We supply knee joints and other components to orthopaedic workshops, who build them into finished legs. We have nothing good for people amputated through the knee. They keep the whole thigh, so an ordinary joint makes that side too long. I'd like an unpowered prosthetic knee for them, supplied with the fitting that the technician shapes by hand and laminates into the socket. At the bottom it takes the standard 30 mm shin tube. Plan on 1,500 a year and about €450 each to make.

The user may weigh up to 125 kg. The knee has to stay straight under load from heel strike on, without the wearer holding it, and then swing properly from a stroll to a fast walk with no battery and no resetting. The workshop must be able to tune bending and straightening separately, with an ordinary hex key and everything fitted. People will kneel and sit back on their heels, with half their weight acting about 0.15 m from the joint, so I want at least 155 degrees of bend. For proof, ISO 10328 style, it takes 4,130 N with the leg straight on three lines: along the tube, 72 mm ahead of it and 52 mm behind it.

It goes under trousers, so keep it below 65 mm wide and 85 mm deep under the socket, with outsides that don't chew cloth. From the socket's seat to the lower end there's room for 250 mm. Total mass under 1.2 kg, fitting included. It gets rained on and walked through dust, but nobody swims in it.

The designer's answer:

## What the loads ask

Coordinates are x to the rear and z up, from the centre of the lower end. The user weighs 125 × 9.81 = 1,226 N. The forefoot line governs the structure: 4,130 N × 72 mm = 297 N m at the tube. The heel line, 52 mm behind the tube, governs stability. Kneeling gives 613 N × 0.15 m, about 90 N m, on the flexion stop.

## Staying straight without a lock

| Choice | Options | Outcome |
|---|---|---|
| Joint | Single axis | It must sit 52 mm back just to be neutral at heel strike. With a 10 mm eye behind it and an 18.5 mm clamp ahead, that uses 81 of the 85 mm and leaves 4 mm for any margin |
| | **Four-bar linkage** | Its turning centre can lie outside the knee |
| Swing control | Friction | The same drag at every speed, so it needs resetting |
| | Oil | Speed-dependent, but must be filled, bled and kept from leaking |
| | **Air** | Speed-dependent, and breathes through filters; softer than oil |
| Main sections | Die-cast aluminium | Yields at about 160 MPa; the waist needs 190, and three dies spread over 1,500 sets |
| | **Milled 7075** | Yields near 500 MPa, with no dies |

The pivots are A (5.5, 208), B (31, 193), C (22, 136) and D (−18, 94). The lines D–A and C–B cross at x = 125, z = 786. The heel line passes 73 mm ahead of that point, so weight presses the knee straight. At 0.6° of bend the lines cross at x = 52, on the heel line, and beyond that weight folds the knee. The pivots must move to keep a margin for steps that land short of straight; by how much has to be worked out, and with it the bend, the pivot and link forces, the piston's stroke and the depth. Toe-off may get stiffer. When it bends, the linkage folds the shin under the thigh. It reaches 175°.

## What the linkage costs in force

On the forefoot line the load has a lever of 94 mm about C, and the front links have 30.7 mm. They carry 3.1 times the load, 12.6 kN, or 6.3 kN each.

Each link is 4 mm thick and bows forward. Near mid-length it is 15.5 mm wide and its middle lies 9.4 mm off the line of force: 6.3 kN/62 mm² + 6.3 kN × 9.4 mm/160 mm³ ≈ 470 MPa. Aluminium 7075 would have almost nothing left; stainless 420 at 45 HRC has more than twice that.

Each axis runs on two full-complement needle cups, 10 × 14 × 10 mm, with a static rating of 11.1 kN each. At A and D that gives 22.2/12.6 = 1.8. The links stand 44 mm apart and the middle section between them is 43 mm wide.

## A soft stop for walking, a hard one behind it

A polyurethane pad, 28 × 8.5 × 4.2 mm, sits between the upper and middle sections, 18.8 mm from B. At toe-off body weight leaves 21 N m on it: 1.1 kN, about 5 MPa. At proof load it is 17 MPa.

If the pad gives by about 1 mm, a ledge inside the middle section lands under a lip on the column, metal on metal. The same ledge and lip stop flexion. Kneeling puts 90 N m/0.04 m ≈ 2.3 kN there. A small polyurethane cushion stands 0.5 mm proud of the lip and softens the last degree.

## Swing: a small air cylinder

A crank pin 11.5 mm from B drives a hooked link, a 12 mm rod and a piston in a 28 mm bore. The link bows round axle B. The piston has 32.1 mm of room below it and strokes 30.6 mm.

A spring of 1.4 mm wire under the piston has 1.45 N/mm. Compressed from 66 to 58.5 mm, it starts at 11 N and helps the shin forward.

In flexion, air leaves through a needle valve and, beside it, a speed valve with a 0.4 mm orifice. In a stroll the orifice does most of the work. As pressure rises its ball snaps shut and the needle alone meters, so the resistance grows with speed. The estimate is 0.3 N m in a stroll and 2.2 N m in a fast walk, still to be tested. A second needle cushions extension. Check valves refill both chambers.

All passages are cut in the metal, so there are no hoses or cables. The riser runs in the cylinder wall, 1.0 mm from the bore. Each of the five air mouths has a 40 micron filter.

## The shin and the socket ends

The shin section's waist is close to a tube of 33 mm outside and 28 mm inside: 297 N m/1,700 mm³ + 17 MPa ≈ 190 MPa. Clamp, plug thread, cylinder and rod guide share one axis. A slit sleeve grips the 30 mm tube, drawn by one M5 screw.

The anchor has three arms 2.4 mm thick, so that a technician can bend them. It sits on a flat seat with one M10 screw and two dowels, 221 mm above the lower end.

## Materials and processes at 1,500 a year

| Pieces | Material | Process |
|---|---|---|
| Lower, upper, middle section | aluminium 7075-T6 | milled, anodised |
| Front links | stainless 420 | laser-cut, hardened, eyes ground |
| Connecting link | stainless 420 | milled, hardened, eyes ground |
| Front axles | 16MnCr5 | turned, case-hardened, ground, chromed |
| Rear axles, crank pin | 100Cr6 | turned, hardened, ground |
| Pivot screws | stainless 316 | cold-headed, thread rolled |
| Anchor | stainless 316 | investment cast, seat ground |
| Seat disc | stainless 303 | turned |
| Piston rod, base plug | aluminium 7075-T6 | turned, anodised |
| Piston, spring guide, clamp sleeve | aluminium 6061-T6 | turned |
| Bushes | phosphor bronze | turned |
| Needles, valve bodies and caps | brass C360 | turned |
| Washers | acetal | turned |
| Extension spring; valve springs | spring steel; stainless 304 | coiled, the extension spring then shot-peened |
| Rear cap; cover shell and badge | PA6; ABS | injection moulded |
| Cover skin, boot, bumpers | TPU | moulded |

Milling asks for pockets open to a cutter: the middle section is hollowed from below and above, and the lower section is bored from both ends and from behind. Plastic moulds are kept for the cover, its badge, the cap and the bumpers. Bearings, seals, balls, filters, dowels and plain screws are bought.

## Assembly and service

1. Press bearings, rod bush and filters into the lower section; fit needles, stop pins and the two rear valves.
2. Lower the rod with its link from above. Fit piston, plug, spring and guide from below, and test for leaks.
3. Bring the middle section down over the hook, then forward until its ledge is under the lip; press in axle C.
4. Fit the upper section, axle B, crank pin, front axles and links.
5. Add cover, boot, sleeve, rear cap, disc and anchor.

The needles take a 2.5 mm key through two holes in the back of the cover. The spring guide unscrews through the tube clamp, so the spring can be changed with the cylinder left in place.

## Against the brief

| Target | Verdict |
|---|---|
| 125 kg, 4,130 N on three lines | To be tested; see below |
| Straight from heel strike | Not met: 73 mm margin with the knee fully straight, none at 0.6° of bend |
| Bend of 155° | To be worked out again for the moved pivots: 175° at the joint now; a bulky socket may touch earlier |
| Kneeling | To be tested: about 2.3 kN on the stop |
| Stroll to fast walk | To be tested |
| Separate tuning by hex key | Met: one needle for each direction, turned by a 2.5 mm key through the fitted cover |
| 30 mm tube | Fit met: 30 mm bore, 35 mm deep. The clamp's grip is to be tested |
| Fitting shaped by hand | To be tested: arms 2.4 mm thick |
| Thigh side not too long | Not shown: how far the bent knee stands ahead of the socket's seat has to be worked out with the moved pivots |
| 65 mm wide, 85 mm deep | Width met: 55 mm over the pivot heads. Depth open: about 76 mm now, which leaves 9 mm for the pivots' move and B's extra metal together |
| 250 mm, seat to end | Met as drawn: 221 mm, which leaves 29 mm for the pivots' move |
| 1.2 kg | To be weighed: the pieces add up to about 1,010 g, which leaves 190 g for the pivots' move and B's extra metal |
| Rain, dust, cloth | To be tested: drained well, filters, soft skin |
| €450 | Not costed: pieces and assembly must be priced before release; air instead of oil, no dies for the sections, laser-cut links and catalogue bearings serve it |

These are the weak spots. Only the steel links' mass is a trade-off; the rest stay open:

- Bendable arms mean that the bare anchor yields well below proof load. Whether the socket's laminate brings it up to proof load isn't shown. The lay-up has to be worked out, the proof test must include a laminated anchor, and its lay-up must go to the workshops.
- A pad that gives way onto the hard stop raises the front pivots' load to as much as 3.7 times the applied load, and their static safety falls to 1.5. The links then see about 570 MPa. The proof test must load that stop too.
- The edges of the holes round B may see 370 to 450 MPa, close to yield. That leaves 500/450 = 1.1, too little where a break means a fall: B's eyes need more metal, to be worked out, at some cost in mass and depth.
- Steel links add mass.
- The extension spring depends on its shot-peening for life. If it breaks the knee may land bent and fold, so a second spring, or pivots that stay stable at that bend, must be worked out. The spring's life must be tested and a change interval set.

The pivots' move and B's extra metal aren't in the model that follows yet, and I won't release it without them, an answer to a broken spring, and the sums, tests, lay-up and change interval named here.

design.py (build123d, millimetres) builds the pieces and their assembly, and ends with product, the parts list, where each made piece names the folder of its shop programs. Its other words: bodies: what moves as one, the first standing still; joins: how the copies of a body hold; joints: a tree, each at 0 in the pose drawn; holds_by: the pair that keeps a setting, or hand, or load; flexible: thin and springy; stops: copies that meet at the end of a range; loops: pins that close a linkage; springs: their two ends; order: each copy with the way it comes from, and how far; show: about six seconds of the product at work; stands: false if it is held, hung or bolted down; mounted: what a wall, door or bench holds; part_of: the larger machine; carries: the load of its use; yearly: how many are made in a year; spec: the ratings, loads, sizes and flows of such a product. Part 1 of 3:

FILE: design.py
"""Four-bar prosthetic knee with pneumatic swing control and a lamination anchor, standing straight; the front is -x."""

import math
from functools import cache

from build123d import *


# Linkage: places (x, z) with the knee straight, the shin tube's axis at x = 0
AXIS_A = Vector(5.5, 208)  # front links to upper section
AXIS_B = Vector(31, 193)  # upper to middle section, under the rear cap
AXIS_C = Vector(22, 136)  # middle to lower section, under the rear cap
AXIS_D = Vector(-18, 94)  # lower section to front links
CRANK_PIN = Vector(32, 204.5)  # upper section to connecting link
ROD_PIN = Vector(0, 141)  # connecting link to piston rod
THIGH_RANGE = 175  # thigh against shin
UPPER_TILT, MIDDLE_LEAN = 2, 9
CONROD_SPAN = (CRANK_PIN - ROD_PIN).length
CONROD_LEAN = math.degrees(math.atan2((CRANK_PIN - ROD_PIN).X, (CRANK_PIN - ROD_PIN).Y))
STOP_POINT, STOP_SLOPE = Vector(12, 196), 20  # underside of the upper section, where the extension bumper bears

# Pivots: full-complement drawn cups, packed with water-resistant grease
AXLE_D, CUP_D, CUP_W = 10, 14, 10  # HN1010, two on each axis
BEARING_PLAY, CUP_PRESS = 0.03, 0.04  # the seats ream out to R7, as drawn cups want in light alloy
CUP_SEAT = CUP_D - CUP_PRESS
CUP_SUNK, CUP_PROUD = 0.2, 0.75  # on A and D; on B and C, where each cup's rim pilots a washer
FRONT_SEAT_DEPTH, AXLE_HOLE_D = 11, 10.3  # axis A is narrow between its cups, beside the anchor screw
AXLE_SEAT, AXLE_STOP_Y, KNOCK_OUT_D = 9.97, 19, 8  # the track is 10 h6, so the press comes off the cheeks' holes; the far one is the axle's stop
AXLE_BORE, FRONT_AXLE_BORE, AXLE_LEAD, TRACK_LEAD = 5.5, 4.2, 0.5, (0.3, 1)
WASHER_D, WASHER_PLAY, WASHER_T = 15.6, 0.1, 1.4
PILOT_WASHER_D, PILOT_WASHER_T, PILOT_PRESS = 17, 0.9, 0.08
LINK_HOLE, SPIGOT_D, SPIGOT_L, SPIGOT_ROOT_R = 7.5, 7.53, 3.8, 0.3  # the front axles' ends in the links
PIVOT_HEAD_D, PIVOT_HEAD_H, PIVOT_HEAD_R, PIVOT_MOUTH_D, PIVOT_DISH = 9, 1.5, 1, 4.2, 0.5
PIVOT_SCREW, PIVOT_PITCH, PIVOT_SCREW_L, PIVOT_NECK_D, PIVOT_HEX, PIVOT_HEX_DEPTH = 5, 0.8, 8, 6, 3, 2.3  # each screw draws a link against its axle's shoulder
AXLE_TAP_DEPTH, AXLE_CENTRE_D, CENTRE_ANGLE = 9.5, 5.9, 30  # the centres that the axle is ground on take the screws' necks
AXLE_RELIEF_D, AXLE_RELIEF_DEPTH = 5.3, 2.8  # clears each screw's plain shank and its thread's run-out
EDGE_BREAK, BROACH_STOCK = 0.3, 0.1

# Front links
LINK_Y, LINK_T, LINK_EYE_R, LINK_BOW_R = 22, 4, 7.4, 186
LINK_BACK, LINK_NOTCH, LINK_HEEL = (15.8, 77.5), (5.8, 28.5), (12.6, 16)  # from D
LINK_NOTCH_R, LINK_HEEL_R = 20, 18

# Upper section, from A
UPPER_HALF, UPPER_TOP, NOSE_X = 20.5, 10, -11.2
NOSE_LOW, NOSE_SLOPE, KEEL_R, NOSE_CHAMFER = -2.8, 29.5, 16, 1
SHOULDER = [(15.5, 12), (18.1, -5), (4, -17)]
SHOULDER_R = 10
LUG_HALF, LUG_CORNER_R, LUG_BACK_SLOPE = 13, 5, -81
LUG_BEVEL = [(21.5, UPPER_TOP), (31.6, 1.8)]
LUG_R, LUG_SHIFT, LUG_ROOT_R, LUG_BLEND_R = 10.4, Vector(-0.4, -0.6), 3.2, 8  # the eye round axis B is thickest where the axle pulls
FORK_GAP = 7.4
FORK_FLOOR = [(18, 11), (11.5, -17)]
LIGHTENING_HOLES, LIGHTENING_D, LIGHTENING_DEPTH = [(-8, 9), (-12.2, 0), (-8, -9)], 8, 13  # under the seat disc

# Anchor and seat disc, from the middle of the disc's top
DISC_D, DISC_BORE, DISC_T = 38.5, 18, 2.5
ANCHOR_T, ANCHOR_EDGE_R, DISH_R, DISH_CENTRE = 2.4, (1, 0.6), 52.5, Vector(-17.1, 59.2)
FRONT_ARM_SLOPE, REAR_ARM_SLOPE = -3, 74.7
ARM_VIEW = 36  # the arms' outline is drawn on a plane that rises so much to the rear
ARM_HUB, ARM_HUB_R, ARM_ROOT_R = 6, 21.5, 7
FRONT_ARM_ROOT, FRONT_ARM_TIP, FRONT_ARM_W = (2, 9), (-21.5, 19), 11
REAR_ARM_TIP, REAR_ARM_W, REAR_ARM_END_W = 110, 21, 13
ARM_HOLE_D, ARM_HOLE_HEIGHTS = 5, (66, 98)
BASE_FOOT_R, BASE_R, BASE_CONE_H, BASE_BEND_R, BASE_BLEND_R = 16.3, 19, 8, 18, 2.5
RECESS_D, RECESS_Z, RECESS_R, ANCHOR_HOLE_D = 24, 7, 0.6, 10.5
ANCHOR_SCREW, ANCHOR_SCREW_L, ANCHOR_HEAD_D = 10, 25, 22.4  # ISO 10642, its head flush in the recess
ANCHOR_TAP_DEPTH, ANCHOR_DRILL_D, ANCHOR_DRILL_DEPTH = 17.8, 8.5, 20.1
LOCK_SCREW, LOCK_SCREW_L, LOCK_SCREW_Z = 3, 8, 4.6
LOCK_TIP_X = ANCHOR_HEAD_D / 2 - (RECESS_Z - LOCK_SCREW_Z - 0.38 * LOCK_SCREW)  # its chamfer bears on the head's cone
DOWEL_D, DOWEL_L, DOWEL_Y, DOWEL_UP = 5, 14, 12.8, 4
DOWEL_HOLE, DOWEL_HOLE_DEPTH, DOWEL_SEAT_DEPTH = 5.1, DOWEL_UP + 0.8, DOWEL_L - DOWEL_UP - DISC_T + 1  # reamed; the pin is a standard part, so the play is in the hole

# Middle section, from C
HOOD_HALF, HOOD_AXIS_X, HOOD_BEND_Z, HOOD_BEND_R, HOOD_BEND = 21.5, -28.5, 20, 4, 22
HOOD_RIM, HOOD_RIM_SLOPE, HOOD_CHAMFER = 10.3, 22, 0.6
CREASE_POINT, CREASE_SLOPE, ROOF_R = Vector(-26.7, 43), 48, 28
ROOF_SLOPE = STOP_SLOPE + MIDDLE_LEAN
CAVITY_AXIS_X, CAVITY_HALF, CAVITY_BEND_Z, CAVITY_BEND_R, CAVITY_BACK, CAVITY_FILLET = -24, 19, 23.5, 2, -8, 6.2
LEDGE_LOW, LIP_ROOM_LOW, LIP_ROOM_TOP = 9, 16.5, 26.5  # the rigid stop, inside the hood's mouth
LEDGE_CUT_X, LEDGE_CUT_R, LEDGE_CUT_H = -2.3, 18.8, 4.5  # about the column as it stands at the stop, so that the ledge lies flat under the lip
SLOT_HALF, SLOT_FRONT, SLOT_R = 14, -14, 5.2
ROOT_ROOM_FRONT, ROOT_ROOM_L, ROOT_ROOM_R = 7, 10, 3  # behind the bumper's middle; it frees the lug's root from the slot's round corners
WEB_FRONT, WEB_LOW, WEB_HIGH = -0.3, 10, 17
CHEEK_HALF = 19.9  # under the cap
EAR_R, EAR_BLEND_R, EAR_LOW = 8.6, 6.5, 50.5  # round axis B the cheeks are as large as the cap, whose rim ends under them
BUMPER_L, BUMPER_W, BUMPER_R, BUMPER_T, BUMPER_DRAFT, BUMPER_AHEAD = 28, 8.5, 3.5, 4.2, 5, 2  # polyurethane of 95 Shore A; its draft leaves it room to bulge in its pocket
CATCHES, CATCH_Z, CATCH_W, CATCH_DEPTH = [(-2.4, 42), (4.5, 36)], 29, 5.2, 3.5  # pockets (x, length) in the cheeks; the cap's barbs catch in the front ones

# Rear cap
CAP_TOP = Vector(0.7, 58.2)
CAP_TOP_R, CAP_LOW_R, CAP_BACK_R, CAP_WALL, CAP_EDGE_R, CAP_PLAY = 8.7, 10.4, 210, 1.5, 1.2, 0.1
CAP_FRONT = [(-9.7, 68), (-6.2, 22), (-7.1, -12)]
CAP_BRIDGE = (11, 24)
BARB_Z, BARB_L, BARB_H, BARB_RAMP, WINDOW_ROOM, SHUT_OFF_DRAFT = (15, 43), 6, 0.7, 3.8, 1, 3
CAP_DRAFT = 0.7

# Lower section; a plan is (front, front corner, back, back corner, half width)
BODY_HALF, BODY_LOW, BODY_TOP = 18.5, 4, 162
CLAMP_PLAN = (-18.5, 18, 25, 14, BODY_HALF)
BARREL_PLAN = (-18.5, 18, 18.5, 16, BODY_HALF)
WAIST_PLAN = (-16.5, 16, 16.5, 9, 16.5)
HEAD_PLAN = (-30.5, 11, 22.5, 10, BODY_HALF)
COLUMN_PLAN = (-16.5, 18, 24, 6, BODY_HALF)
CLAMP_TOP, BARREL_LOW, BARREL_TOP, WAIST_LOW, WAIST_TOP, HEAD_LOW, HEAD_TOP, COLUMN_LOW = 16, 32, 39, 50, 71.5, 91.5, 102.5, 116
PAD_HALF, PAD_R = 20.5, 8.2
TONGUE_HALF, TONGUE_R, TONGUE_BACK, TONGUE_CREST, TONGUE_HIP, VALLEY_R = 13, 9.2, 9.3, 9.5, 4, 3.2  # under the cap
RELIEF_R, RELIEF_LEAN = 14, 39.5
LIP_X, LIP_R, LIP_HALF, LIP_LOW, LIP_BACK = -2.6, 17.8, 13, 157.7, -11.5  # the hood's ledge comes up under the column's lip
CUSHION_BACK, CUSHION_R, CUSHION_SEAT, CUSHION_PROUD = -17.2, 16, 1.8, 0.5  # the flexion bumper's scallop in the lip; it takes up the last degree
WELL_FRONT, WELL_BACK, WELL_HALF, WELL_NOSE_R, WELL_CORNER_R, WELL_FLOOR = -14.2, 12.7, 16.5, 15.5, 5.1, 111.5
DRAIN_W, DRAIN_H = 20, 8.5  # a window out through the back
TUBE_D = 30  # modular prosthetic tube, 30 H8
CLAMP_BORE, CLAMP_DEPTH_Z = 33, 36.2
CLAMP_SCREW, CLAMP_SCREW_L, CLAMP_SCREW_AT, CLAMP_SEAT_Y, CLAMP_SEAT_D = 5, 20, Vector(20.3, 11), 10, 9.5
SLIT_W, SLIT_SAW_R, SLIT_SAW_AT = 1.5, 25, Vector(38, 17)
SLIT_END_D, SLIT_END_Z = 8, 29  # the slit ends in a round hole, under the cover
SLEEVE_FLANGE_D, SLEEVE_FLANGE_T, SLEEVE_L, SLEEVE_SLIT = 41, 2.5, 34.5, 3
SLEEVE_BEAD, SLEEVE_GROOVE_Z, SLEEVE_GROOVE_W, SLEEVE_GROOVE_D = 0.25, 6, 1.5, 33.6  # the sleeve's bead clicks into the clamp

# Air cylinder
BORE_D, BORE_LOW, BORE_TOP, SEAL_LEAD, SEAL_LEAD_ANGLE = 28, 45.7, 87, 0.5, 30  # the piston keeps 1.5 from the plug and 2.2 from the head
PLUG_THREAD, PLUG_PITCH, PLUG_LOW, PLUG_THREAD_TOP, PLUG_TOP, PLUG_CROWN_D = 30, 1, 35, 43, 44.9, 27.4
PLUG_NOSE_D, PLUG_NOSE_LOW, PLUG_WAIST_D, PLUG_WAIST_LOW = 20, 8.5, 17.5, 18
PLUG_RING, PLUG_RING_Z, PLUG_GLAND_D, PLUG_GLAND_TOP = (28, 1.5), 38, 31, 39  # the ring passes the slit clamp bore untouched
PLUG_KEY_R, PLUG_KEY_D, PLUG_KEY_DEPTH, SPIGOT_PLAY = 11.6, 2.5, 4, 0.1
GUIDE_THREAD, GUIDE_PITCH, GUIDE_BORE, GUIDE_FLANGE_T, GUIDE_THREAD_L = 17, 1, 14.5, 2, 5
GUIDE_RING, GUIDE_RING_Z, GUIDE_PIN_D, GUIDE_PIN_TOP, GUIDE_HEX, GUIDE_HEX_DEPTH = (11.5, 1.5), 19.1, 10.8, 44, 10, 7
THREAD_RELIEF, THREAD_UNDERCUT, CHAMFER = 1.5, 0.7, 0.5  # at every thread of 1 mm pitch; at plain ends
SPRING_WIRE, SPRING_D, SPRING_FREE, SPRING_LOW, SPRING_COILS = 1.4, 14, 66, 21, 13.5
PISTON_D, PISTON_LOW, PISTON_TOP, PISTON_SEAT_D, PISTON_SEAT_H = 27.7, 77, 84.8, 14.6, 2.5
PISTON_GROOVE_D, PISTON_GROOVE_W, PISTON_RING_Z, PISTON_RING_W, PISTON_RING_OVER = 22, 2.5, 82.65, 2, 0.35  # a Z-profile seal, whose web gives: much squeeze and little drag
BAND_T, BAND_W, BAND_Z = 1.5, 2.5, 77.85
SPRING_FITTED = PISTON_LOW + PISTON_SEAT_H - SPRING_LOW
ROD_D, ROD_PLAY, ROD_LOW, ROD_SCREW, ROD_SCREW_L = 12, 0.09, 83, 5, 16  # the play allows for the hard coat, and for the bush closing as it is pressed in
ROD_ABOVE_PIN, ROD_SLOT_BELOW, ROD_SLOT_W = 5, 6.2, 3.8
ROD_RING_W, ROD_RING_LIP, ROD_RING_OVER, GLAND_LOW, ROD_HOLE_D = 2.2, 0.4, 0.22, 99, 12.3  # a U-cup in the bush's reamed seat, each lip drawn as it is free
BUSH_D, BUSH_LOW, BUSH_TOP, BUSH_COLLAR_D, BUSH_COLLAR_T, BUSH_NECK_D = 15, 102, 121, 17, 1, 14
CONROD_T, CONROD_W, CONROD_OFFSET, CONROD_EYE_R, CONROD_BLEND_R = 3.4, 4.5, 1.5, 5.2, 5
HOOK_T, HOOK_L, HOOK_AT, HOOK_R, THROAT_R, THROAT_SPARE = 7, 26, Vector(30.8, 191.3), 10.2, 5.3, 2.5  # the link bows round axle B, which swings out of its throat
PIN_D, PIN_BUSH_D, PIN_BUSH_BORE, PIN_BUSH_L, CRANK_PIN_L, ROD_PIN_L = 5, 7, 5.1, 3.6, 25.6, 10
PRESS, BUSH_PRESS, BUSH_LEAD = 0.03, 0.05, 0.3  # interference of pins and of bushes, and the bushes' lead-in; pressing closes a bush's bore
PIN_SEAT = PIN_D - PRESS
RING_SQUEEZE, RING_ROOM = 0.3, 1.3  # a groove is this much over the ring's bore radius, and this many cords wide

# Valves and air passages
NEEDLE_Y, NEEDLE_Z, NEEDLE_THREAD, NEEDLE_PITCH, NEEDLE_BORE = 7.5, 95, 7, 0.5, 5.5
NEEDLE_SEAT_X, NEEDLE_SEAT_D, NEEDLE_SEAT_L, NEEDLE_TAP_X, NEEDLE_TURNS, FLEXION_SETTING = 8.5, 2, 4.5, 17, 2.5, 2
NEEDLE_CORE_D, NEEDLE_CORE_X = NEEDLE_THREAD - NEEDLE_PITCH, NEEDLE_TAP_X - 1.5 * NEEDLE_PITCH  # the seal passes the thread untouched
NEEDLE_RING, NEEDLE_HEX, NEEDLE_HEX_DEPTH = (3.8, 1), 2.5, 2
NEEDLE_TIP, NEEDLE_LAND, NEEDLE_WAIST, NEEDLE_HEAD, NEEDLE_END = -1.2, 3.9, 6.5, 10, 13  # from the seat; shut, the head is still 0.75 off the stop pin
NEEDLE_STEM_D, NEEDLE_WAIST_D, NEEDLE_LAND_D, NEEDLE_GROOVE_D = 2.2, 3, 5.4, 3.9
STOP_PIN_D, STOP_PIN_L, STOP_PIN_Z = 1.5, 12, NEEDLE_Z + 2.4  # their hole goes through, so that they can be punched out
STOP_PIN_X = NEEDLE_SEAT_X + NEEDLE_WAIST + NEEDLE_TURNS * NEEDLE_PITCH + STOP_PIN_D / 2
RISER_AT, RISER_D, RISER_STEP_Z = Vector(10.6, -12.7), 3, BORE_TOP
PORT_D, PORT_H, PORT_AT = 18, 1.5, RISER_AT.normalized() * 7.8  # a scallop under the cylinder's mouth opens the riser
PASSAGE_PLUG_D, PASSAGE_D, PASSAGE_PLUG_Z, CROSS_PLUG_Y = 3.5, 3.4, 109.4, -16.7
GALLERY_X, GALLERY_D, GALLERY_ENDS = 10.5, 2, (NEEDLE_Z, BORE_TOP - 1)  # each joins a valve to the needle under it; the far one goes on into the upper chamber
EXHAUST_X, EXHAUST_D = 5.3, 1.5  # from each needle's seat to a filter in the side
FILTER_D, FILTER_SEAT, FILTER_T = 4, 3.95, 1.5
VALVE_X, VALVE_Z, VALVE_SPOT_D = 21, 104, 9.5

# Valve cartridge; depths are from under its head
VALVE_THREAD, VALVE_PITCH, VALVE_THREAD_L, VALVE_TAP_DEPTH, VALVE_POCKET_DEPTH = 7, 0.5, 5, 6.3, 13
VALVE_RING, VALVE_NECK_D, VALVE_NECK_L, VALVE_GLAND_D, VALVE_MOUTH_D = (6, 1), 6.1, 1.4, 7.7, 8.2
SEAT_L, SEAT_NOSE_D, SEAT_HEAD_D, SEAT_HEAD_H, SEAT_HEX, SEAT_HEX_DEPTH = 12, 5.6, 9, 2.5, 5, 2
SEAT_HOLE, VALVE_THROAT, THROAT_FROM, THROAT_TO, VALVE_BORE, SIDE_HOLE_D, SIDE_HOLE_DEPTH = 1.2, 2, 2, 4.5, 4.1, 1.5, 9.5
VALVE_CAP_T, VALVE_CAP_L, VALVE_PIN_D, VALVE_PIN_DEPTH, FILTER_CONE_D = 0.8, 1.2, 1.8, 9, 3
BALL_D, VALVE_SPRING_WIRE, VALVE_SPRING_D, VALVE_SPRING_FREE, VALVE_SPRING_COILS = 3.5, 0.15, 2.4, 3.8, 7
SPEED_SEAT_L, ORIFICE_D, ORIFICE_DEPTH = 10, 0.4, 5.4
SPEED_BALL_D, BALL_LIFT, PILOT_HOLE_D = 4, 0.5, 1.5  # the speed ball rests on the pilot hole, and feels the pressure on that alone until it lifts
SPEED_SPRING_WIRE, SPEED_SPRING_D, SPEED_SPRING_FREE, SPEED_SPRING_COILS = 0.12, 1.8, 5.6, 9
BALL_DEPTH = THROAT_TO + math.sqrt(BALL_D**2 - VALVE_THROAT**2) / 2
SPEED_BALL_DEPTH = THROAT_TO + math.sqrt(SPEED_BALL_D**2 - VALVE_THROAT**2) / 2 + BALL_LIFT
VALVE_CAP_DEPTH, SPEED_CAP_DEPTH = SEAT_L - VALVE_CAP_L, SPEED_BALL_DEPTH + math.sqrt(SPEED_BALL_D**2 - PILOT_HOLE_D**2) / 2
VALVE_SPRING_FITTED = VALVE_CAP_DEPTH - BALL_DEPTH - math.sqrt(BALL_D**2 - (VALVE_SPRING_D - 2 * VALVE_SPRING_WIRE) ** 2) / 2
SPEED_SPRING_FITTED = SPEED_BALL_DEPTH - THROAT_FROM - math.sqrt(SPEED_BALL_D**2 - (SPEED_SPRING_D - 2 * SPEED_SPRING_WIRE) ** 2) / 2
QUICK_VENT_Z = PLUG_NOSE_LOW - GUIDE_FLANGE_T + GUIDE_HEX_DEPTH

# Shin cover; a row is (z, front, back, half width, fullness)
COVER_ROWS = [
    (2.5, -24, 31, 23.8, 2.4),
    (10, -25.2, 31, 24, 2.4),
    (19, -26.7, 30.7, 24, 2.45),
    (25, -27.6, 28.1, 24, 2.48),
    (34, -29.1, 25, 24, 2.53),
    (44, -30.6, 23.5, 24, 2.6),
    (52, -31.7, 23.1, 24.1, 2.65),
    (70, -33.4, 24.3, 24.3, 2.8),
    (88, -34.3, 26, 24.6, 2.95),
    (104, -34.7, 28.4, 25, 3),
    (128, -35.2, 31.6, 25.6, 3),
]
SHELL_ROOM_ROWS = [
    (10, -22.8, 19.6, 20.7, 2.4),
    (28, -25.7, 20, 21.1, 2.5),
    (52, -29.3, 20.7, 21.6, 2.65),
    (70, -31, 21.9, 21.9, 2.8),
    (88, -31.9, 23.6, 22.3, 2.95),
    (104, -32.3, 26, 22.7, 3),
    (134, -33, 30, 23.4, 3),
]
BOOT_ROOM_ROWS, BOOT_DRAW = [(BODY_LOW, -21.6, 27.3, 20.9, 2.4), (60, -30.2, 20.2, 21.9, 2.5)], 8  # its core draws out leaning forward
RIB_Y, RIB_T, RIB_TOP, RIB_PLAY, RIB_DRAFT = 14, 1, 99, 0.05, 0.6  # crush ribs that centre the shell on the lower section's head
COVER_LOW, SKIN_T, BOOT_EDGE_R, SEAM = 2.5, 1.1, 4, 0.6
LAP, LAP_DRAFT, LAP_PLAY = 6.5, 1, 0.05  # where the shell runs on under the boot
BEAD_AT, BEAD_Y, BEAD_SLOPE, BEAD_D, BEAD_L, BEAD_PLAY = Vector(-2, 31), 23, 33.5, 1.4, 6, 0.15  # the boot's beads click into two windows of the lap
COVER_TOP = [(-60, 101.5), (-26.6, 101.5), (-26.2, 80.3), (-7.2, 80.3), (11.3, 120.4), (60, 127.6)]
COVER_TOP_R = [2, 11.5, 11.5, 5]
WING_LIP, WING_LIP_LOW = 0.9, 110  # the white shell stands out of the skin round each wing
BAND_TOP = [(-36, 30.5), (-28, 33.6), (-16.7, 42), (-4.7, 56.7), (7.2, 74.7), (22.1, 103.5), (29.5, 121.5), (32, 130)]
BAND_LOW = [(-36, 18.5), (-26, 20.6), (-10.3, 29), (7.8, 41.2), (23.2, 54.2), (36, 66)]
SKIN_TIP_X, SKIN_EDGE_R, SKIN_SEAM = 29, 0.6, 0.45
NOTCH_Z, NOTCH_HALF, NOTCH_R, NOTCH_DRAFT = 118, 13.8, 2, 3  # the cover's back is cut down between its wings
BADGE_LOW, BADGE_TOP, BADGE_LOW_W, BADGE_TOP_W, BADGE_R, BADGE_PROUD, BADGE_PLAY, GLUE_GAP = 74.5, 90.5, 15, 30, 4, 0.3, 0.15, 0.05
KEY_HOLE_D = 5  # for the needles' key
BOOT_HOLE = CLAMP_BORE + 0.2
SCREW_HOLE_D, SCOOP_X, SCOOP_L, SCOOP_W, SCOOP_MOUTH_Y, SCOOP_THROAT_Y = 10.4, 18.2, 17.6, 11.6, 24.3, 19.5


def towards(angle, length=1):
    """A vector in a side view, at an angle from the rear direction."""
    return Vector(length, 0).rotate(Axis.Z, angle)


def seen_from(origin, lean, point):
    """A place (x, z) of the knee, in the frame of a section that leans back."""
    return (point - origin).rotate(Axis.Z, lean)


def crossing(p, p_angle, q, q_angle):
    """Where two lines of a side view meet."""
    u, v = towards(p_angle), towards(q_angle)
    return Vector(p) + u * ((Vector(q) - Vector(p)).cross(v).Z / u.cross(v).Z)


def tangent_point(point, centre, radius, side):
    """Where a line from a point touches a circle."""
    reach = Vector(point) - Vector(centre)
    return Vector(centre) + reach.normalized().rotate(Axis.Z, side * math.degrees(math.acos(radius / reach.length))) * radius


def eye_blend(start, angle, centre, radius, blend, side):
    """Both ends of the hollow arc by which a line, heading for a circle, runs out into it on its left (1) or right (-1)."""
    foot = crossing(Vector(start) + towards(angle + side * 90, blend), angle, centre, angle + 90)
    hub = foot - towards(angle, math.sqrt((radius + blend) ** 2 - (foot - centre).length ** 2))
    return hub - towards(angle + side * 90, blend), centre + (hub - centre).normalized() * radius


def wrapping_arc(p, p_radius, q, q_radius, radius):
    """Three points of the arc that wraps two circles, on the left of the way from p to q."""
    p, q = Vector(p), Vector(q)
    a, b, span = radius - p_radius, radius - q_radius, (q - p).length
    centre = p + (q - p).normalized().rotate(Axis.Z, -math.degrees(math.acos((a * a + span * span - b * b) / (2 * a * span)))) * a
    return [centre + (point - centre).normalized() * radius for point in (p, (p + q) / 2, q)]


def rear_link_swing(thigh):
    """How far the middle section leans back from its standing place, when the thigh has turned so far against the shin."""
    rear, front = AXIS_B - AXIS_C, (AXIS_A - AXIS_D).length
    span = AXIS_D - (AXIS_A - AXIS_B).rotate(Axis.Z, -thigh) - AXIS_C
    spread = math.degrees(math.acos((rear.length**2 + span.length**2 - front**2) / (2 * rear.length * span.length)))
    return span.rotate(Axis.Z, -spread).get_signed_angle(rear, Vector(0, 0, 1))


def round_corners(*corners):
    """Fillets the open sketch at each (place, radius)."""
    for place, radius in corners:
        fillet(vertices().sort_by_distance(Vector(place))[0], radius)


def across(place, y=0):
    """A side-view place (x, z) as a location whose z axis runs along +y."""
    return Location((place.X, y, place.Y), (-90, 0, 0))


def drilled(diameter, depth, point=140):
    """Half section of a drilled hole that runs from z = 0 down."""
    return [(0, 0), (diameter / 2, 0), (diameter / 2, -depth), (0, -depth - diameter / 2 / math.tan(math.radians(point / 2)))]


def turned(outline):
    """A solid of revolution about z from its half section (r, z)."""
    with BuildPart() as solid:
        with BuildSketch(Plane.XZ):
            Polygon(*outline, align=None)
        revolve(axis=Axis.Z)
    return solid.part


def prism(outline, half):
    """A side-view outline drawn out to both sides."""
    with BuildPart() as solid:
        with BuildSketch(Plane.XZ):
            Polygon(*outline, align=None)
        extrude(amount=half, both=True)
    return solid.part


def hexagon_socket(flats, depth):
    """A broached key socket with its pilot hole, from z = 0 down."""
    with BuildPart() as socket:
        with BuildSketch():
            RegularPolygon(flats / 2, 6, major_radius=False)
        extrude(amount=-depth)
        add(turned(drilled(flats - BROACH_STOCK, depth)))
    return socket.part


def ring_groove(ring, z):
    """Bottom radius, lower and upper wall of an O-ring's groove."""
    bore, cord = ring
    return bore / 2 + RING_SQUEEZE, z - RING_ROOM * cord / 2, z + RING_ROOM * cord / 2


def grooved(radius, groove):
    """The four corners that a groove adds to a rising half section."""
    bottom, low, high = groove
    return [(radius, low), (bottom, low), (bottom, high), (radius, high)]


UP = (Align.CENTER, Align.CENTER, Align.MIN)
DOWN = (Align.CENTER, Align.CENTER, Align.MAX)
UPPER_B = seen_from(AXIS_A, UPPER_TILT, AXIS_B)
UPPER_PIN = seen_from(AXIS_A, UPPER_TILT, CRANK_PIN)
MIDDLE_B = seen_from(AXIS_C, MIDDLE_LEAN, AXIS_B)
ORIGIN = Vector(0, 0)
LUG_AT = UPPER_B + LUG_SHIFT
STOP_LEAN = MIDDLE_LEAN + rear_link_swing(THIGH_RANGE)  # 3 degrees past its standing place: free in stance, and the rigid stop of extension too
BUMPER_TOP = seen_from(AXIS_C, MIDDLE_LEAN, STOP_POINT) - towards(ROOF_SLOPE, BUMPER_AHEAD)
BUMPER_SEAT = Location((BUMPER_TOP.X, 0, BUMPER_TOP.Y), (0, -ROOF_SLOPE, 0)) * Pos(0, 0, -BUMPER_T)
LEDGE_SEAT = Rot(0, -STOP_LEAN, 0) * Pos(LEDGE_CUT_X - AXIS_C.X, 0, LIP_LOW - AXIS_C.Y)


# Front links and pivots


def make_front_link():
    eye = AXIS_A - AXIS_D
    front = wrapping_arc(ORIGIN, LINK_EYE_R, eye, LINK_EYE_R, LINK_BOW_R)
    shoulder, foot = eye + (eye - front[2]), tangent_point(LINK_HEEL, ORIGIN, LINK_EYE_R, -1)
    with BuildPart() as link:
        with BuildSketch():
            with BuildLine():
                ThreePointArc(*front)
                TangentArc(front[2], shoulder, tangent=(front[2] - eye).rotate(Axis.Z, -90))
                ThreePointArc(shoulder, LINK_BACK, LINK_NOTCH)
                Polyline(LINK_NOTCH, LINK_HEEL, foot)
                ThreePointArc(foot, (0, -LINK_EYE_R), front[0])
            make_face()
            round_corners((LINK_NOTCH, LINK_NOTCH_R), (LINK_HEEL, LINK_HEEL_R))
        extrude(amount=LINK_T)
        chamfer(link.edges().filter_by(Plane.XY), EDGE_BREAK)
        with Locations(ORIGIN, eye):
            Hole(LINK_HOLE / 2)
        chamfer(link.edges(Select.LAST).filter_by(GeomType.CIRCLE), SPIGOT_ROOT_R)
    return link.part


def cone_length(large_d, small_d, angle):
    """Of a cone that leans so much to its axis."""
    return (large_d - small_d) / 2 / math.tan(math.radians(angle))


def make_front_axle():
    """A case-hardened tube: the needles' track with its lead-ins, and for each link a shoulder, a filleted spigot and a thread."""
    track, spigot, bore, relief, tapped, end = AXLE_D / 2, SPIGOT_D / 2, FRONT_AXLE_BORE / 2, AXLE_RELIEF_D / 2, PIVOT_SCREW / 2, LINK_Y + SPIGOT_L
    with BuildPart() as axle:
        with BuildSketch(Plane.XZ):
            Polygon((bore, 0), (track, 0), (track, LINK_Y - TRACK_LEAD[1]), (track - TRACK_LEAD[0], LINK_Y), (spigot, LINK_Y), (spigot, end - EDGE_BREAK), (spigot - EDGE_BREAK, end),
                    (AXLE_CENTRE_D / 2, end), (relief, end - cone_length(AXLE_CENTRE_D, AXLE_RELIEF_D, CENTRE_ANGLE)), (relief, end - AXLE_RELIEF_DEPTH), (tapped, end - AXLE_RELIEF_DEPTH),
                    (tapped, end - AXLE_TAP_DEPTH), (bore, end - AXLE_TAP_DEPTH), align=None)
            round_corners(((spigot, LINK_Y), SPIGOT_ROOT_R))
            mirror(about=Plane.XZ)
        revolve(axis=Axis.Z)
    return axle.part


def ground_pin(diameter, length, lead=0.5):
    with BuildPart() as pin:
        Cylinder(diameter / 2, length, align=UP)
        chamfer(pin.edges().filter_by(GeomType.CIRCLE), lead)
    return pin.part


REAR_AXLE_L = CHEEK_HALF + AXLE_STOP_Y


def make_rear_axle():
    return plain_ring(AXLE_D, AXLE_BORE, REAR_AXLE_L, AXLE_LEAD)


def make_crank_pin():
    return ground_pin(PIN_D, CRANK_PIN_L, EDGE_BREAK)


def plain_ring(outside, bore, length, lead=0):
    with BuildPart() as ring:
        Cylinder(outside / 2, length, align=UP)
        if lead:
            chamfer(ring.edges().filter_by(GeomType.CIRCLE), lead)
        Hole(bore / 2)
    return ring.part


def make_thrust_washer():
    return plain_ring(WASHER_D, AXLE_D + WASHER_PLAY, WASHER_T)


def make_pilot_washer():
    """Stays on its cup's rim while the fork goes over it."""
    return plain_ring(PILOT_WASHER_D, CUP_D - PILOT_PRESS, PILOT_WASHER_T)


PIVOT_BLANK_D = PIVOT_SCREW - 0.65 * PIVOT_PITCH
PIVOT_NECK_L = cone_length(PIVOT_NECK_D, PIVOT_BLANK_D, CENTRE_ANGLE)
PIVOT_THREAD_FROM = PIVOT_NECK_L + PIVOT_PITCH


def pivot_screw_blank():
    """As headed, before its socket and its thread: a low round head with a dished middle, on a coned neck."""
    shank, head, mouth, floor = PIVOT_BLANK_D / 2, PIVOT_HEAD_D / 2, PIVOT_MOUTH_D / 2, PIVOT_HEAD_H - PIVOT_DISH
    with BuildPart() as blank:
        with BuildSketch(Plane.XZ):
            Polygon((0, -PIVOT_SCREW_L), (shank, -PIVOT_SCREW_L), (shank, -PIVOT_NECK_L), (PIVOT_NECK_D / 2, 0), (head, 0), (head, PIVOT_HEAD_H),
                    (mouth + PIVOT_DISH, PIVOT_HEAD_H), (mouth, floor), (0, floor), align=None)
            round_corners(((head, PIVOT_HEAD_H), PIVOT_HEAD_R), ((mouth + PIVOT_DISH, PIVOT_HEAD_H), PIVOT_HEAD_R))
        revolve(axis=Axis.Z)
    return blank.part


def make_pivot_screw():
    with BuildPart() as screw:
        add(pivot_screw_blank())
        with Locations((0, 0, -PIVOT_THREAD_FROM)):
            Cylinder(PIVOT_SCREW / 2, PIVOT_SCREW_L - PIVOT_THREAD_FROM, align=DOWN)
        with BuildSketch(Plane.XY.offset(PIVOT_HEAD_H)):
            RegularPolygon(PIVOT_HEX / 2, 6, major_radius=False)
        extrude(amount=-PIVOT_HEX_DEPTH, mode=Mode.SUBTRACT)
    return screw.part


def lead_ins(place, y, diameter):
    """Chamfers both mouths of a cross hole."""
    with Locations(*both_sides(place, y)):
        Cone(diameter / 2, diameter / 2 + EDGE_BREAK, EDGE_BREAK, align=DOWN, mode=Mode.SUBTRACT)


# Upper section and anchor


def upper_form():
    """The upper section before its holes and its fork."""
    stop, slope = seen_from(AXIS_A, UPPER_TILT, STOP_POINT), STOP_SLOPE + UPPER_TILT
    nose = Vector(NOSE_X - UPPER_HALF, NOSE_LOW)
    beak, keel = nose - towards(-NOSE_SLOPE, 2), crossing(nose, -NOSE_SLOPE, stop, slope)
    root, front = eye_blend(keel, slope, LUG_AT, LUG_R, LUG_ROOT_R, -1)
    heel, back = eye_blend(LUG_BEVEL[1], LUG_BACK_SLOPE, LUG_AT, LUG_R, LUG_BLEND_R, 1)
    with BuildPart() as upper:
        with BuildSketch(Plane.XZ):
            with BuildLine():
                Polyline(root, keel, beak, (beak.X, UPPER_TOP), *LUG_BEVEL, heel)
                TangentArc(heel, back, tangent=towards(LUG_BACK_SLOPE))
                ThreePointArc(back, LUG_AT + towards(-90, LUG_R), front)
                TangentArc(root, front, tangent=towards(slope))
            make_face()
            round_corners((keel, KEEL_R), (LUG_BEVEL[0], LUG_CORNER_R), (LUG_BEVEL[1], LUG_CORNER_R))
        extrude(amount=UPPER_HALF, both=True)
        with BuildSketch(Plane.XY.offset(UPPER_TOP + 1)):
            with Locations((NOSE_X - UPPER_HALF + 50, 0)):
                SlotOverall(100, 2 * UPPER_HALF)
        extrude(amount=-40, mode=Mode.INTERSECT)
        with BuildSketch(Plane.XZ.offset(LUG_HALF), Plane.XZ.offset(-UPPER_HALF - 1)):
            Polygon(*SHOULDER, (SHOULDER[2][0], -30), (45, -30), (45, SHOULDER[0][1]), align=None)
            round_corners((SHOULDER[1], SHOULDER_R))
        extrude(amount=UPPER_HALF + 1 - LUG_HALF, mode=Mode.SUBTRACT)
        shoulders = [e for e in upper.edges().filter_by(Plane.XZ) if abs(e.center().Y) > LUG_HALF + 1 and e.geom_type == GeomType.CIRCLE and e.center().X > 0]
        rim = [e for e in upper.edges() if e.center().Z < UPPER_TOP - 0.1 and not e.geom_type == GeomType.LINE and e.center().X < NOSE_X and (e @ 0 - e @ 1).length > 20]
        chamfer(rim + shoulders, NOSE_CHAMFER)
    return upper.part


def make_upper_section():
    with BuildPart() as upper:
        add(upper_form())
        add(prism([*FORK_FLOOR, (FORK_FLOOR[1][0], -30), (45, -30), (45, FORK_FLOOR[0][1])], FORK_GAP / 2), mode=Mode.SUBTRACT)
        with Locations(across(ORIGIN)):
            Hole(AXLE_HOLE_D / 2)
        with Locations(*both_sides(ORIGIN, UPPER_HALF)):
            Cylinder(CUP_SEAT / 2, FRONT_SEAT_DEPTH, align=DOWN, mode=Mode.SUBTRACT)
        with Locations(across(UPPER_B)):
            Hole(CUP_SEAT / 2)
        with Locations(across(UPPER_PIN)):
            Hole(PIN_SEAT / 2)
        for place, y, diameter in ((ORIGIN, UPPER_HALF, CUP_SEAT), (UPPER_B, LUG_HALF, CUP_SEAT), (UPPER_PIN, LUG_HALF, PIN_SEAT)):
            lead_ins(place, y, diameter)
        with Locations((NOSE_X, 0, UPPER_TOP)):
            add(turned(drilled(ANCHOR_SCREW, ANCHOR_TAP_DEPTH)), mode=Mode.SUBTRACT)
            add(turned(drilled(ANCHOR_DRILL_D, ANCHOR_DRILL_DEPTH)), mode=Mode.SUBTRACT)
            with Locations((0, DOWEL_Y), (0, -DOWEL_Y)):
                add(turned(drilled(DOWEL_D - PRESS, DOWEL_SEAT_DEPTH)), mode=Mode.SUBTRACT)
            with Locations(*LIGHTENING_HOLES):
                add(turned(drilled(LIGHTENING_D, LIGHTENING_DEPTH)), mode=Mode.SUBTRACT)
    return upper.part


def make_seat_disc():
    with BuildPart() as disc:
        add(plain_ring(DISC_D, DISC_BORE, DISC_T, EDGE_BREAK))
        with Locations((0, DOWEL_Y), (0, -DOWEL_Y)):
            Hole(DOWEL_HOLE / 2)
    return disc.part


def dish(radius, far=40):
    """Side view of one face of the anchor's arms, as corners: front end, the dish's three points, rear end."""
    bends = [DISH_CENTRE + towards(a - 90, radius) for a in (FRONT_ARM_SLOPE, (FRONT_ARM_SLOPE + REAR_ARM_SLOPE) / 2, REAR_ARM_SLOPE)]
    return [bends[0] - towards(FRONT_ARM_SLOPE, far), *bends, bends[2] + towards(REAR_ARM_SLOPE, far + 60)]


def above_dish(radius, far=40):
    """All that lies on the socket's side of one face of the arms."""
    p = dish(radius, far)
    with BuildPart() as solid:
        with BuildSketch(Plane.XZ):
            with BuildLine():
                Polyline(p[3], p[4], (p[0].X, p[4].Y), p[0], p[1])
                ThreePointArc(*p[1:4])
            make_face()
        extrude(amount=far, both=True)
    return solid.part


def arm_holes():
    """Each hole of the long arm, square to its inner face."""
    start = dish(DISH_R)[3]
    places = [crossing(start, REAR_ARM_SLOPE, (0, z), 0) for z in ARM_HOLE_HEIGHTS]
    return [Location((p.X, 0, p.Y), (0, -REAR_ARM_SLOPE, 0)) for p in places]


def anchor_base():
    with BuildPart() as base:
        with BuildSketch(Plane.XZ):
            Polygon((0, 0), (BASE_FOOT_R, 0), (BASE_R, BASE_CONE_H), (BASE_R, 30), (0, 30), align=None)
            round_corners(((BASE_R, BASE_CONE_H), BASE_BEND_R))
        revolve(axis=Axis.Z)
        add(above_dish(DISH_R + ANCHOR_T / 2), mode=Mode.SUBTRACT)
    return base.part


def anchor_recess():
    """Over the screw's head."""
    with BuildPart() as recess:
        with BuildSketch(Plane.XZ):
            Polygon((0, RECESS_Z), (RECESS_D / 2, RECESS_Z), (RECESS_D / 2, 27), (0, 27), align=None)
            round_corners(((RECESS_D / 2, RECESS_Z), RECESS_R))
        revolve(axis=Axis.Z)
    return recess.part


def anchor_casting():
    crown = Vector(REAR_ARM_TIP - REAR_ARM_END_W / 2, 0)
    roots = [Vector(ARM_HUB, side * REAR_ARM_W / 2) for side in (1, -1)]
    ends = [tangent_point(root, crown, REAR_ARM_END_W / 2, side) for root, side in zip(roots, (-1, 1))]
    with BuildPart() as anchor:
        # two short arms forward and a long one back, cut from a dished sheet
        with BuildSketch(Plane.XY.rotated((0, -ARM_VIEW, 0))):
            with BuildLine():
                Polyline(ends[0], *roots, ends[1])
                ThreePointArc(ends[1], (REAR_ARM_TIP, 0), ends[0])
            make_face()
            for side in (1, -1):
                SlotArc(Edge.make_line(*[(u, side * y) for u, y in (FRONT_ARM_ROOT, FRONT_ARM_TIP)]), FRONT_ARM_W)
            with Locations((ARM_HUB, 0)):
                Circle(ARM_HUB_R)
            fillet([v for v in vertices() if abs(math.hypot(v.X - ARM_HUB, v.Y) - ARM_HUB_R) < 0.01], ARM_ROOT_R)
        extrude(amount=80, both=True)
        add(above_dish(DISH_R + ANCHOR_T), mode=Mode.INTERSECT)
        add(above_dish(DISH_R, 50), mode=Mode.SUBTRACT)
        for radius, edge_radius in zip((DISH_R, DISH_R + ANCHOR_T), ANCHOR_EDGE_R):
            side = Shell(above_dish(radius).faces())
            face_edges = [e for e in anchor.edges() if side.distance_to(e @ 0.5) < 0.01]
            fillet([e for e in face_edges if not (e.geom_type == GeomType.LINE and abs((e % 0).Y) > 0.99)], edge_radius)
        add(anchor_base())
        fillet([e for e in anchor.edges(Select.LAST) if side.distance_to(e @ 0.5) < 0.01 and math.hypot((e @ 0.5).X, (e @ 0.5).Y) < BASE_R + 0.01], BASE_BLEND_R)
        add(anchor_recess(), mode=Mode.SUBTRACT)
    return anchor.part


def make_anchor():
    with BuildPart() as anchor:
        add(anchor_casting())
        with Locations((0, 0, RECESS_Z)):
            CounterSinkHole(ANCHOR_HOLE_D / 2, ANCHOR_HEAD_D / 2, counter_sink_angle=90)
        with Locations(Location((0, DOWEL_Y, 0), (180, 0, 0)), Location((0, -DOWEL_Y, 0), (180, 0, 0))):
            add(turned(drilled(DOWEL_HOLE, DOWEL_HOLE_DEPTH, 118)), mode=Mode.SUBTRACT)
        with Locations(Location((0, 0, LOCK_SCREW_Z), (0, 90, 0))):
            Cylinder(LOCK_SCREW / 2, BASE_R, align=UP, mode=Mode.SUBTRACT)
        with Locations(*arm_holes()):
            Cylinder(ARM_HOLE_D / 2, 4 * ANCHOR_T, mode=Mode.SUBTRACT)
    return anchor.part


# Middle section and rear cap


def round_fronted(axis_x, half, bend_z, bend_radius, bend, back):
    """A slab whose front is a full round that rises, and then bends back."""
    start, knee = Vector(axis_x, -20), Vector(axis_x, bend_z)
    after = knee + Vector(bend_radius, 0) + towards(180 - bend, bend_radius)
    end = after + towards(90 - bend, 60)
    with BuildLine() as path:
        Line(start, knee)
        RadiusArc(knee, after, bend_radius)
        Line(after, end)
    with BuildPart() as slab:
        with BuildSketch(Plane.XY.offset(start.Y)):
            with BuildLine():
                ThreePointArc((axis_x, half), (axis_x - half, 0), (axis_x, -half))
                Line((axis_x, -half), (axis_x, half))
            make_face()
        sweep(path=Plane.XZ * path.wire())
        with BuildSketch(Plane.XZ):
            with BuildLine():
                add(path.line)
                Polyline(end, (40, end.Y), (40, start.Y), start)
            make_face()
        extrude(amount=half, both=True)
        split(bisect_by=Plane.YZ.offset(back), keep=Keep.BOTTOM)
    return slab.part

def cap_back(inset):
    return wrapping_arc(CAP_TOP, CAP_TOP_R - inset, ORIGIN, CAP_LOW_R - inset, CAP_BACK_R - inset)


def behind_cap_edge(shift, near, far):
    """All behind the cap's front edge, between two planes of y."""
    edge = [(x + shift, z) for x, z in CAP_FRONT]
    with BuildPart() as solid:
        with BuildSketch(Plane.XZ.offset(-far)):
            with BuildLine():
                ThreePointArc(*edge)
                Polyline(edge[2], (20, edge[2][1]), (20, edge[0][1]), edge[0])
            make_face()
        extrude(amount=far - near)
    return solid.part


def middle_form():
    """The middle section's outside."""
    inset = CAP_WALL + CAP_PLAY
    back, low = cap_back(inset), Vector(0, inset - CAP_LOW_R)
    rim, top = towards(-90 - HOOD_RIM_SLOPE, HOOD_RIM), CAP_TOP + towards(90 + ROOF_SLOPE, CAP_TOP_R - inset)
    front = HOOD_AXIS_X - HOOD_HALF - 2
    roof_axis = CREASE_POINT + towards(CREASE_SLOPE - 90, math.sqrt(ROOF_R**2 - HOOD_HALF**2))
    with BuildPart() as middle:
        with BuildSketch(Plane.XZ):
            with BuildLine():
                Polyline(low, crossing(rim, -HOOD_RIM_SLOPE, low, 0), crossing(rim, -HOOD_RIM_SLOPE, (front, 0), 90), crossing(top, ROOF_SLOPE, (front, 0), 90), top)
                RadiusArc(top, back[0], CAP_TOP_R - inset)
                ThreePointArc(*back)
                RadiusArc(back[2], low, CAP_LOW_R - inset)
            make_face()
            with Locations(CAP_TOP):
                Circle(EAR_R)
            round_corners((CAP_TOP + towards(135 + ROOF_SLOPE, EAR_R), EAR_BLEND_R), (CAP_TOP + towards(-30, EAR_R), EAR_BLEND_R))
        extrude(amount=HOOD_HALF + 1, both=True)
        add(round_fronted(HOOD_AXIS_X, HOOD_HALF, HOOD_BEND_Z, HOOD_BEND_R, HOOD_BEND, 20), mode=Mode.INTERSECT)
        mouth = middle.faces().sort_by(Axis((0, 0, 0), Vector(0, 0, 1).rotate(Axis.Y, HOOD_RIM_SLOPE)))[0]
        chamfer(mouth.edges().sort_by(Axis.X)[:-1], HOOD_CHAMFER)
        # the roof is crowned between two creases
        with BuildSketch(Plane((roof_axis.X, 0, roof_axis.Y), x_dir=(0, 1, 0), z_dir=Vector(1, 0, 0).rotate(Axis.Y, -CREASE_SLOPE))):
            Rectangle(2 * ROOF_R - 2, 50, align=(Align.CENTER, Align.MIN))
            Circle(ROOF_R, mode=Mode.SUBTRACT)
        extrude(amount=70, both=True, mode=Mode.SUBTRACT)
        for near, far in ((CHEEK_HALF, 25), (-25, -CHEEK_HALF)):
            add(behind_cap_edge(-CAP_PLAY, near, far), mode=Mode.SUBTRACT)
        with BuildSketch(Plane.XZ.offset(CHEEK_HALF), Plane.XZ.offset(-CHEEK_HALF)):
            for x, length in CATCHES:
                with Locations((x, CATCH_Z)):
                    SlotOverall(length, CATCH_W, rotation=90)
        extrude(amount=CATCH_DEPTH, both=True, mode=Mode.SUBTRACT)
    return middle.part


def hood_room():
    """Open from below: the hollow for the column, the mouth under the ledge, and the slot for the tongue."""
    with BuildPart() as room:
        add(round_fronted(CAVITY_AXIS_X, CAVITY_HALF, CAVITY_BEND_Z, CAVITY_BEND_R, 90 - ROOF_SLOPE, CAVITY_BACK))
        fillet(room.faces().sort_by(Axis.X)[-1].edges().sort_by(Axis.Z)[1:], CAVITY_FILLET)
        with BuildSketch(Plane.XY.offset(LEDGE_LOW)):
            SlotCenterPoint(((HOOD_AXIS_X + CAVITY_AXIS_X) / 2, 0), (HOOD_AXIS_X, 0), 2 * CAVITY_HALF)
        extrude(amount=-25)
        with BuildSketch(Plane.XY.offset(WEB_HIGH + 1)):
            with Locations((WEB_FRONT - 14, 0)):
                RectangleRounded(28, 2 * SLOT_HALF, CAVITY_FILLET)
        extrude(amount=-40)
        with Locations((0, 0, WEB_LOW)):
            Box(40, 2 * SLOT_HALF, 25, align=DOWN)
    return room.part


def lug_room():
    """Open from above: the slot for the upper lug and the connecting link."""
    with BuildPart() as room:
        with BuildSketch(Plane.XY.offset(WEB_HIGH)):
            with Locations((SLOT_FRONT + 25, 0)):
                RectangleRounded(50, 2 * SLOT_HALF, SLOT_R)
        extrude(amount=55)
    return room.part


def roof_pockets():
    """Square to the roof, from the bumper's seat up."""
    with BuildPart() as pockets:
        with BuildSketch():
            RectangleRounded(BUMPER_W, BUMPER_L, BUMPER_R)
            with Locations((ROOT_ROOM_FRONT + ROOT_ROOM_L / 2, 0)):
                RectangleRounded(ROOT_ROOM_L, 2 * SLOT_HALF, ROOT_ROOM_R)
        extrude(amount=BUMPER_T)
    return pockets.part


def make_middle_section():
    with BuildPart() as middle:
        add(middle_form())
        add(hood_room(), mode=Mode.SUBTRACT)
        add(lug_room(), mode=Mode.SUBTRACT)
        add(roof_pockets().moved(BUMPER_SEAT), mode=Mode.SUBTRACT)
        # the ledge's face, and over it the room that the column's lip swings in
        with Locations(LEDGE_SEAT):
            Cylinder(LEDGE_CUT_R, LEDGE_CUT_H, align=UP, mode=Mode.SUBTRACT)
        with Locations((HOOD_AXIS_X, 0, LIP_ROOM_LOW)):
            Cylinder(CAVITY_HALF, LIP_ROOM_TOP - LIP_ROOM_LOW, align=UP, mode=Mode.SUBTRACT)
        for place in (ORIGIN, MIDDLE_B):
            with Locations(across(place, AXLE_STOP_Y)):
                Cylinder(AXLE_SEAT / 2, 2 * HOOD_HALF, align=DOWN, mode=Mode.SUBTRACT)
                Hole(KNOCK_OUT_D / 2)
            with Locations(both_sides(place, CHEEK_HALF)[0]):
                Cone(AXLE_SEAT / 2, AXLE_SEAT / 2 + EDGE_BREAK, EDGE_BREAK, align=DOWN, mode=Mode.SUBTRACT)
    return middle.part


def drafted_slab(half, crown_x, angle, both_ways):
    """A slab about y = 0 that narrows from crown_x toward the back, and toward the front narrows or widens."""
    lean = 25 * math.tan(math.radians(angle))
    side = [(crown_x - 25, half + (-lean if both_ways else lean)), *([(crown_x, half)] if both_ways else []), (crown_x + 25, half - lean)]
    with BuildPart() as slab:
        with BuildSketch():
            Polygon(*[(x, -y) for x, y in side], *reversed(side), align=None)
        extrude(amount=100, both=True)
    return slab.part


BARB_X = CATCHES[0][0] + CATCH_W / 2 - CAP_PLAY


def cap_room():
    """The cap's inside, drawn out toward the front."""
    back = cap_back(CAP_WALL)
    top, low = CAP_TOP.Y + CAP_TOP_R + 4, Vector(0, CAP_WALL - CAP_LOW_R)
    with BuildPart() as room:
        with BuildSketch(Plane.XZ):
            with BuildLine():
                Polyline(low, (0, -16), (-14, -16), (-14, top), back[0])
                ThreePointArc(*back)
                RadiusArc(back[2], low, CAP_LOW_R - CAP_WALL)
            make_face()
            Polygon((-14, EAR_LOW - 2), (12, EAR_LOW), (12, top - 1), (-14, top), align=None)
        extrude(amount=HOOD_HALF, both=True)
        add(drafted_slab(CHEEK_HALF + 0.02, CAP_LOW_R, CAP_DRAFT, False), mode=Mode.INTERSECT)
        # two barbs on each side click into the cheek
        barb = [(BARB_X, 1), (BARB_X - BARB_RAMP, 1), (BARB_X - BARB_RAMP, 0.3), (BARB_X - 0.8, -BARB_H), (BARB_X, -BARB_H)]
        for side in (1, -1):
            with BuildSketch(*[Plane.XY.offset(z) for z in BARB_Z]):
                Polygon(*[(x, side * (CHEEK_HALF + y)) for x, y in barb], align=None)
            extrude(amount=BARB_L / 2, both=True, mode=Mode.SUBTRACT)
    return room.part


def barb_windows():
    """Openings in the cap's back, through which the mould forms the barbs' square faces."""
    wall = CHEEK_HALF + 0.02 + (CAP_LOW_R - BARB_X) * math.tan(math.radians(CAP_DRAFT))
    with BuildPart() as windows:
        for y, z in [(side, z) for side in (1, -1) for z in BARB_Z]:
            for reach in (0, 15):
                shut_off, draft = (reach * math.tan(math.radians(angle)) for angle in (SHUT_OFF_DRAFT, CAP_DRAFT))
                inner, outer = CHEEK_HALF - BARB_H - WINDOW_ROOM - shut_off, wall + draft
                with BuildSketch(Plane.YZ.offset(BARB_X + reach)):
                    with Locations((y * (inner + outer) / 2, z)):
                        Rectangle(outer - inner, BARB_L + 2 * shut_off)
            loft(ruled=True)
    return windows.part


def make_rear_cap():
    back = cap_back(0)
    top, low = CAP_TOP + towards(90 + ROOF_SLOPE, CAP_TOP_R), towards(-90 - HOOD_RIM_SLOPE, CAP_LOW_R)
    with BuildPart() as cap:
        with BuildSketch(Plane.XZ):
            with BuildLine():
                Polyline(low, low - towards(-HOOD_RIM_SLOPE, 12), top - towards(ROOF_SLOPE, 12), top)
                RadiusArc(top, back[0], CAP_TOP_R)
                ThreePointArc(*back)
                RadiusArc(back[2], low, CAP_LOW_R)
            make_face()
        extrude(amount=HOOD_HALF + 0.05, both=True)
        fillet([e for e in cap.edges().filter_by(Plane.XZ) if e.center().X > -12], CAP_EDGE_R)
        add(behind_cap_edge(0, -25, 25), mode=Mode.INTERSECT)
        add(drafted_slab(HOOD_HALF, 0, CAP_DRAFT, True), mode=Mode.INTERSECT)
        add(cap_room(), mode=Mode.SUBTRACT)
        add(barb_windows(), mode=Mode.SUBTRACT)
        # the lugs swing out through the back
        for z, align in zip(CAP_BRIDGE, (DOWN, UP)):
            with Locations((0, 0, z)):
                Box(40, 2 * SLOT_HALF + 0.6, 50, align=align, mode=Mode.SUBTRACT)
    return cap.part


def make_extension_bumper():
    """A pad of even thickness, whose top lies against the upper section."""
    with BuildPart() as bumper:
        with BuildSketch():
            RectangleRounded(BUMPER_W, BUMPER_L, BUMPER_R)
        extrude(amount=BUMPER_T, taper=BUMPER_DRAFT)
    return bumper.part


def make_flexion_bumper():
    """Fills the scallop in the column's lip, drawn glued face down; it cushions the ledge's landing, and the lip's metal beside it takes the load."""
    with BuildPart() as bumper:
        with BuildSketch():
            with Locations((LIP_X, 0)):
                Circle(LIP_R)
            with Locations((CUSHION_BACK - CUSHION_R, 0)):
                Circle(CUSHION_R - GLUE_GAP, mode=Mode.INTERSECT)
            fillet(vertices().group_by(Axis.Y)[0] + vertices().group_by(Axis.Y)[-1], CHAMFER)
        extrude(amount=CUSHION_SEAT + CUSHION_PROUD)
    return bumper.part


# Lower section


def plan_face(z, plan):
    front, front_r, back, back_r, half = plan
    with BuildSketch(Plane.XY.offset(z), mode=Mode.PRIVATE) as section:
        Polygon((front, -half), (back, -half), (back, half), (front, half), align=None)
        fillet(vertices().group_by(Axis.X)[0], front_r)
        fillet(vertices().group_by(Axis.X)[-1], back_r)
    return section.sketch.face()


def blend(low, low_plan, high, high_plan, flare=None):
    """A stretch that passes smoothly from one plan to the next; its front may follow a flare (share of the height, share of the change)."""
    sections = []
    for k in range(9):
        rise = (flare @ (k / 8)).X if flare else k / 8
        smooth = rise * rise * (3 - 2 * rise)
        shares = [(flare @ (k / 8)).Y if flare else smooth] * 2 + [smooth] * 3
        sections.append(plan_face(low + (high - low) * rise, [a + (b - a) * share for a, b, share in zip(low_plan, high_plan, shares)]).outer_wire())
    return Solid.make_loft(sections)


def straight(low, plan, high):
    return Solid.extrude(plan_face(low, plan), (0, 0, high - low))


def lower_body():
    """Clamp, barrel, waist, head and column, sewn into one solid."""
    flare = Edge.make_bezier((0, 0), (0.55, 1), (1, 1))
    stretches = [
        straight(BODY_LOW, CLAMP_PLAN, CLAMP_TOP), blend(CLAMP_TOP, CLAMP_PLAN, BARREL_LOW, BARREL_PLAN),
        straight(BARREL_LOW, BARREL_PLAN, BARREL_TOP), blend(BARREL_TOP, BARREL_PLAN, WAIST_LOW, WAIST_PLAN),
        straight(WAIST_LOW, WAIST_PLAN, WAIST_TOP), blend(WAIST_TOP, WAIST_PLAN, HEAD_LOW, HEAD_PLAN),
        straight(HEAD_LOW, HEAD_PLAN, HEAD_TOP), blend(HEAD_TOP, HEAD_PLAN, COLUMN_LOW, COLUMN_PLAN, flare),
        straight(COLUMN_LOW, COLUMN_PLAN, BODY_TOP)]
    walls = [face for stretch in stretches for face in stretch.faces().sort_by(Axis.Z)[1:-1]]
    return Solid(Shell([plan_face(BODY_LOW, CLAMP_PLAN), *walls, plan_face(BODY_TOP, COLUMN_PLAN)]))


def valve_pocket():
    """For a valve cartridge, from z = 0 down: the seal's lead-in and gland, the thread and the room round its nose."""
    with BuildPart() as pocket:
        for diameter, depth in ((VALVE_GLAND_D, VALVE_NECK_L), (VALVE_THREAD, VALVE_TAP_DEPTH), (VALVE_THREAD - VALVE_PITCH, VALVE_POCKET_DEPTH)):
            Cylinder(diameter / 2, depth, align=DOWN)
        Cone(VALVE_GLAND_D / 2, VALVE_MOUTH_D / 2, cone_length(VALVE_MOUTH_D, VALVE_GLAND_D, SEAL_LEAD_ANGLE), align=DOWN)
    return pocket.part
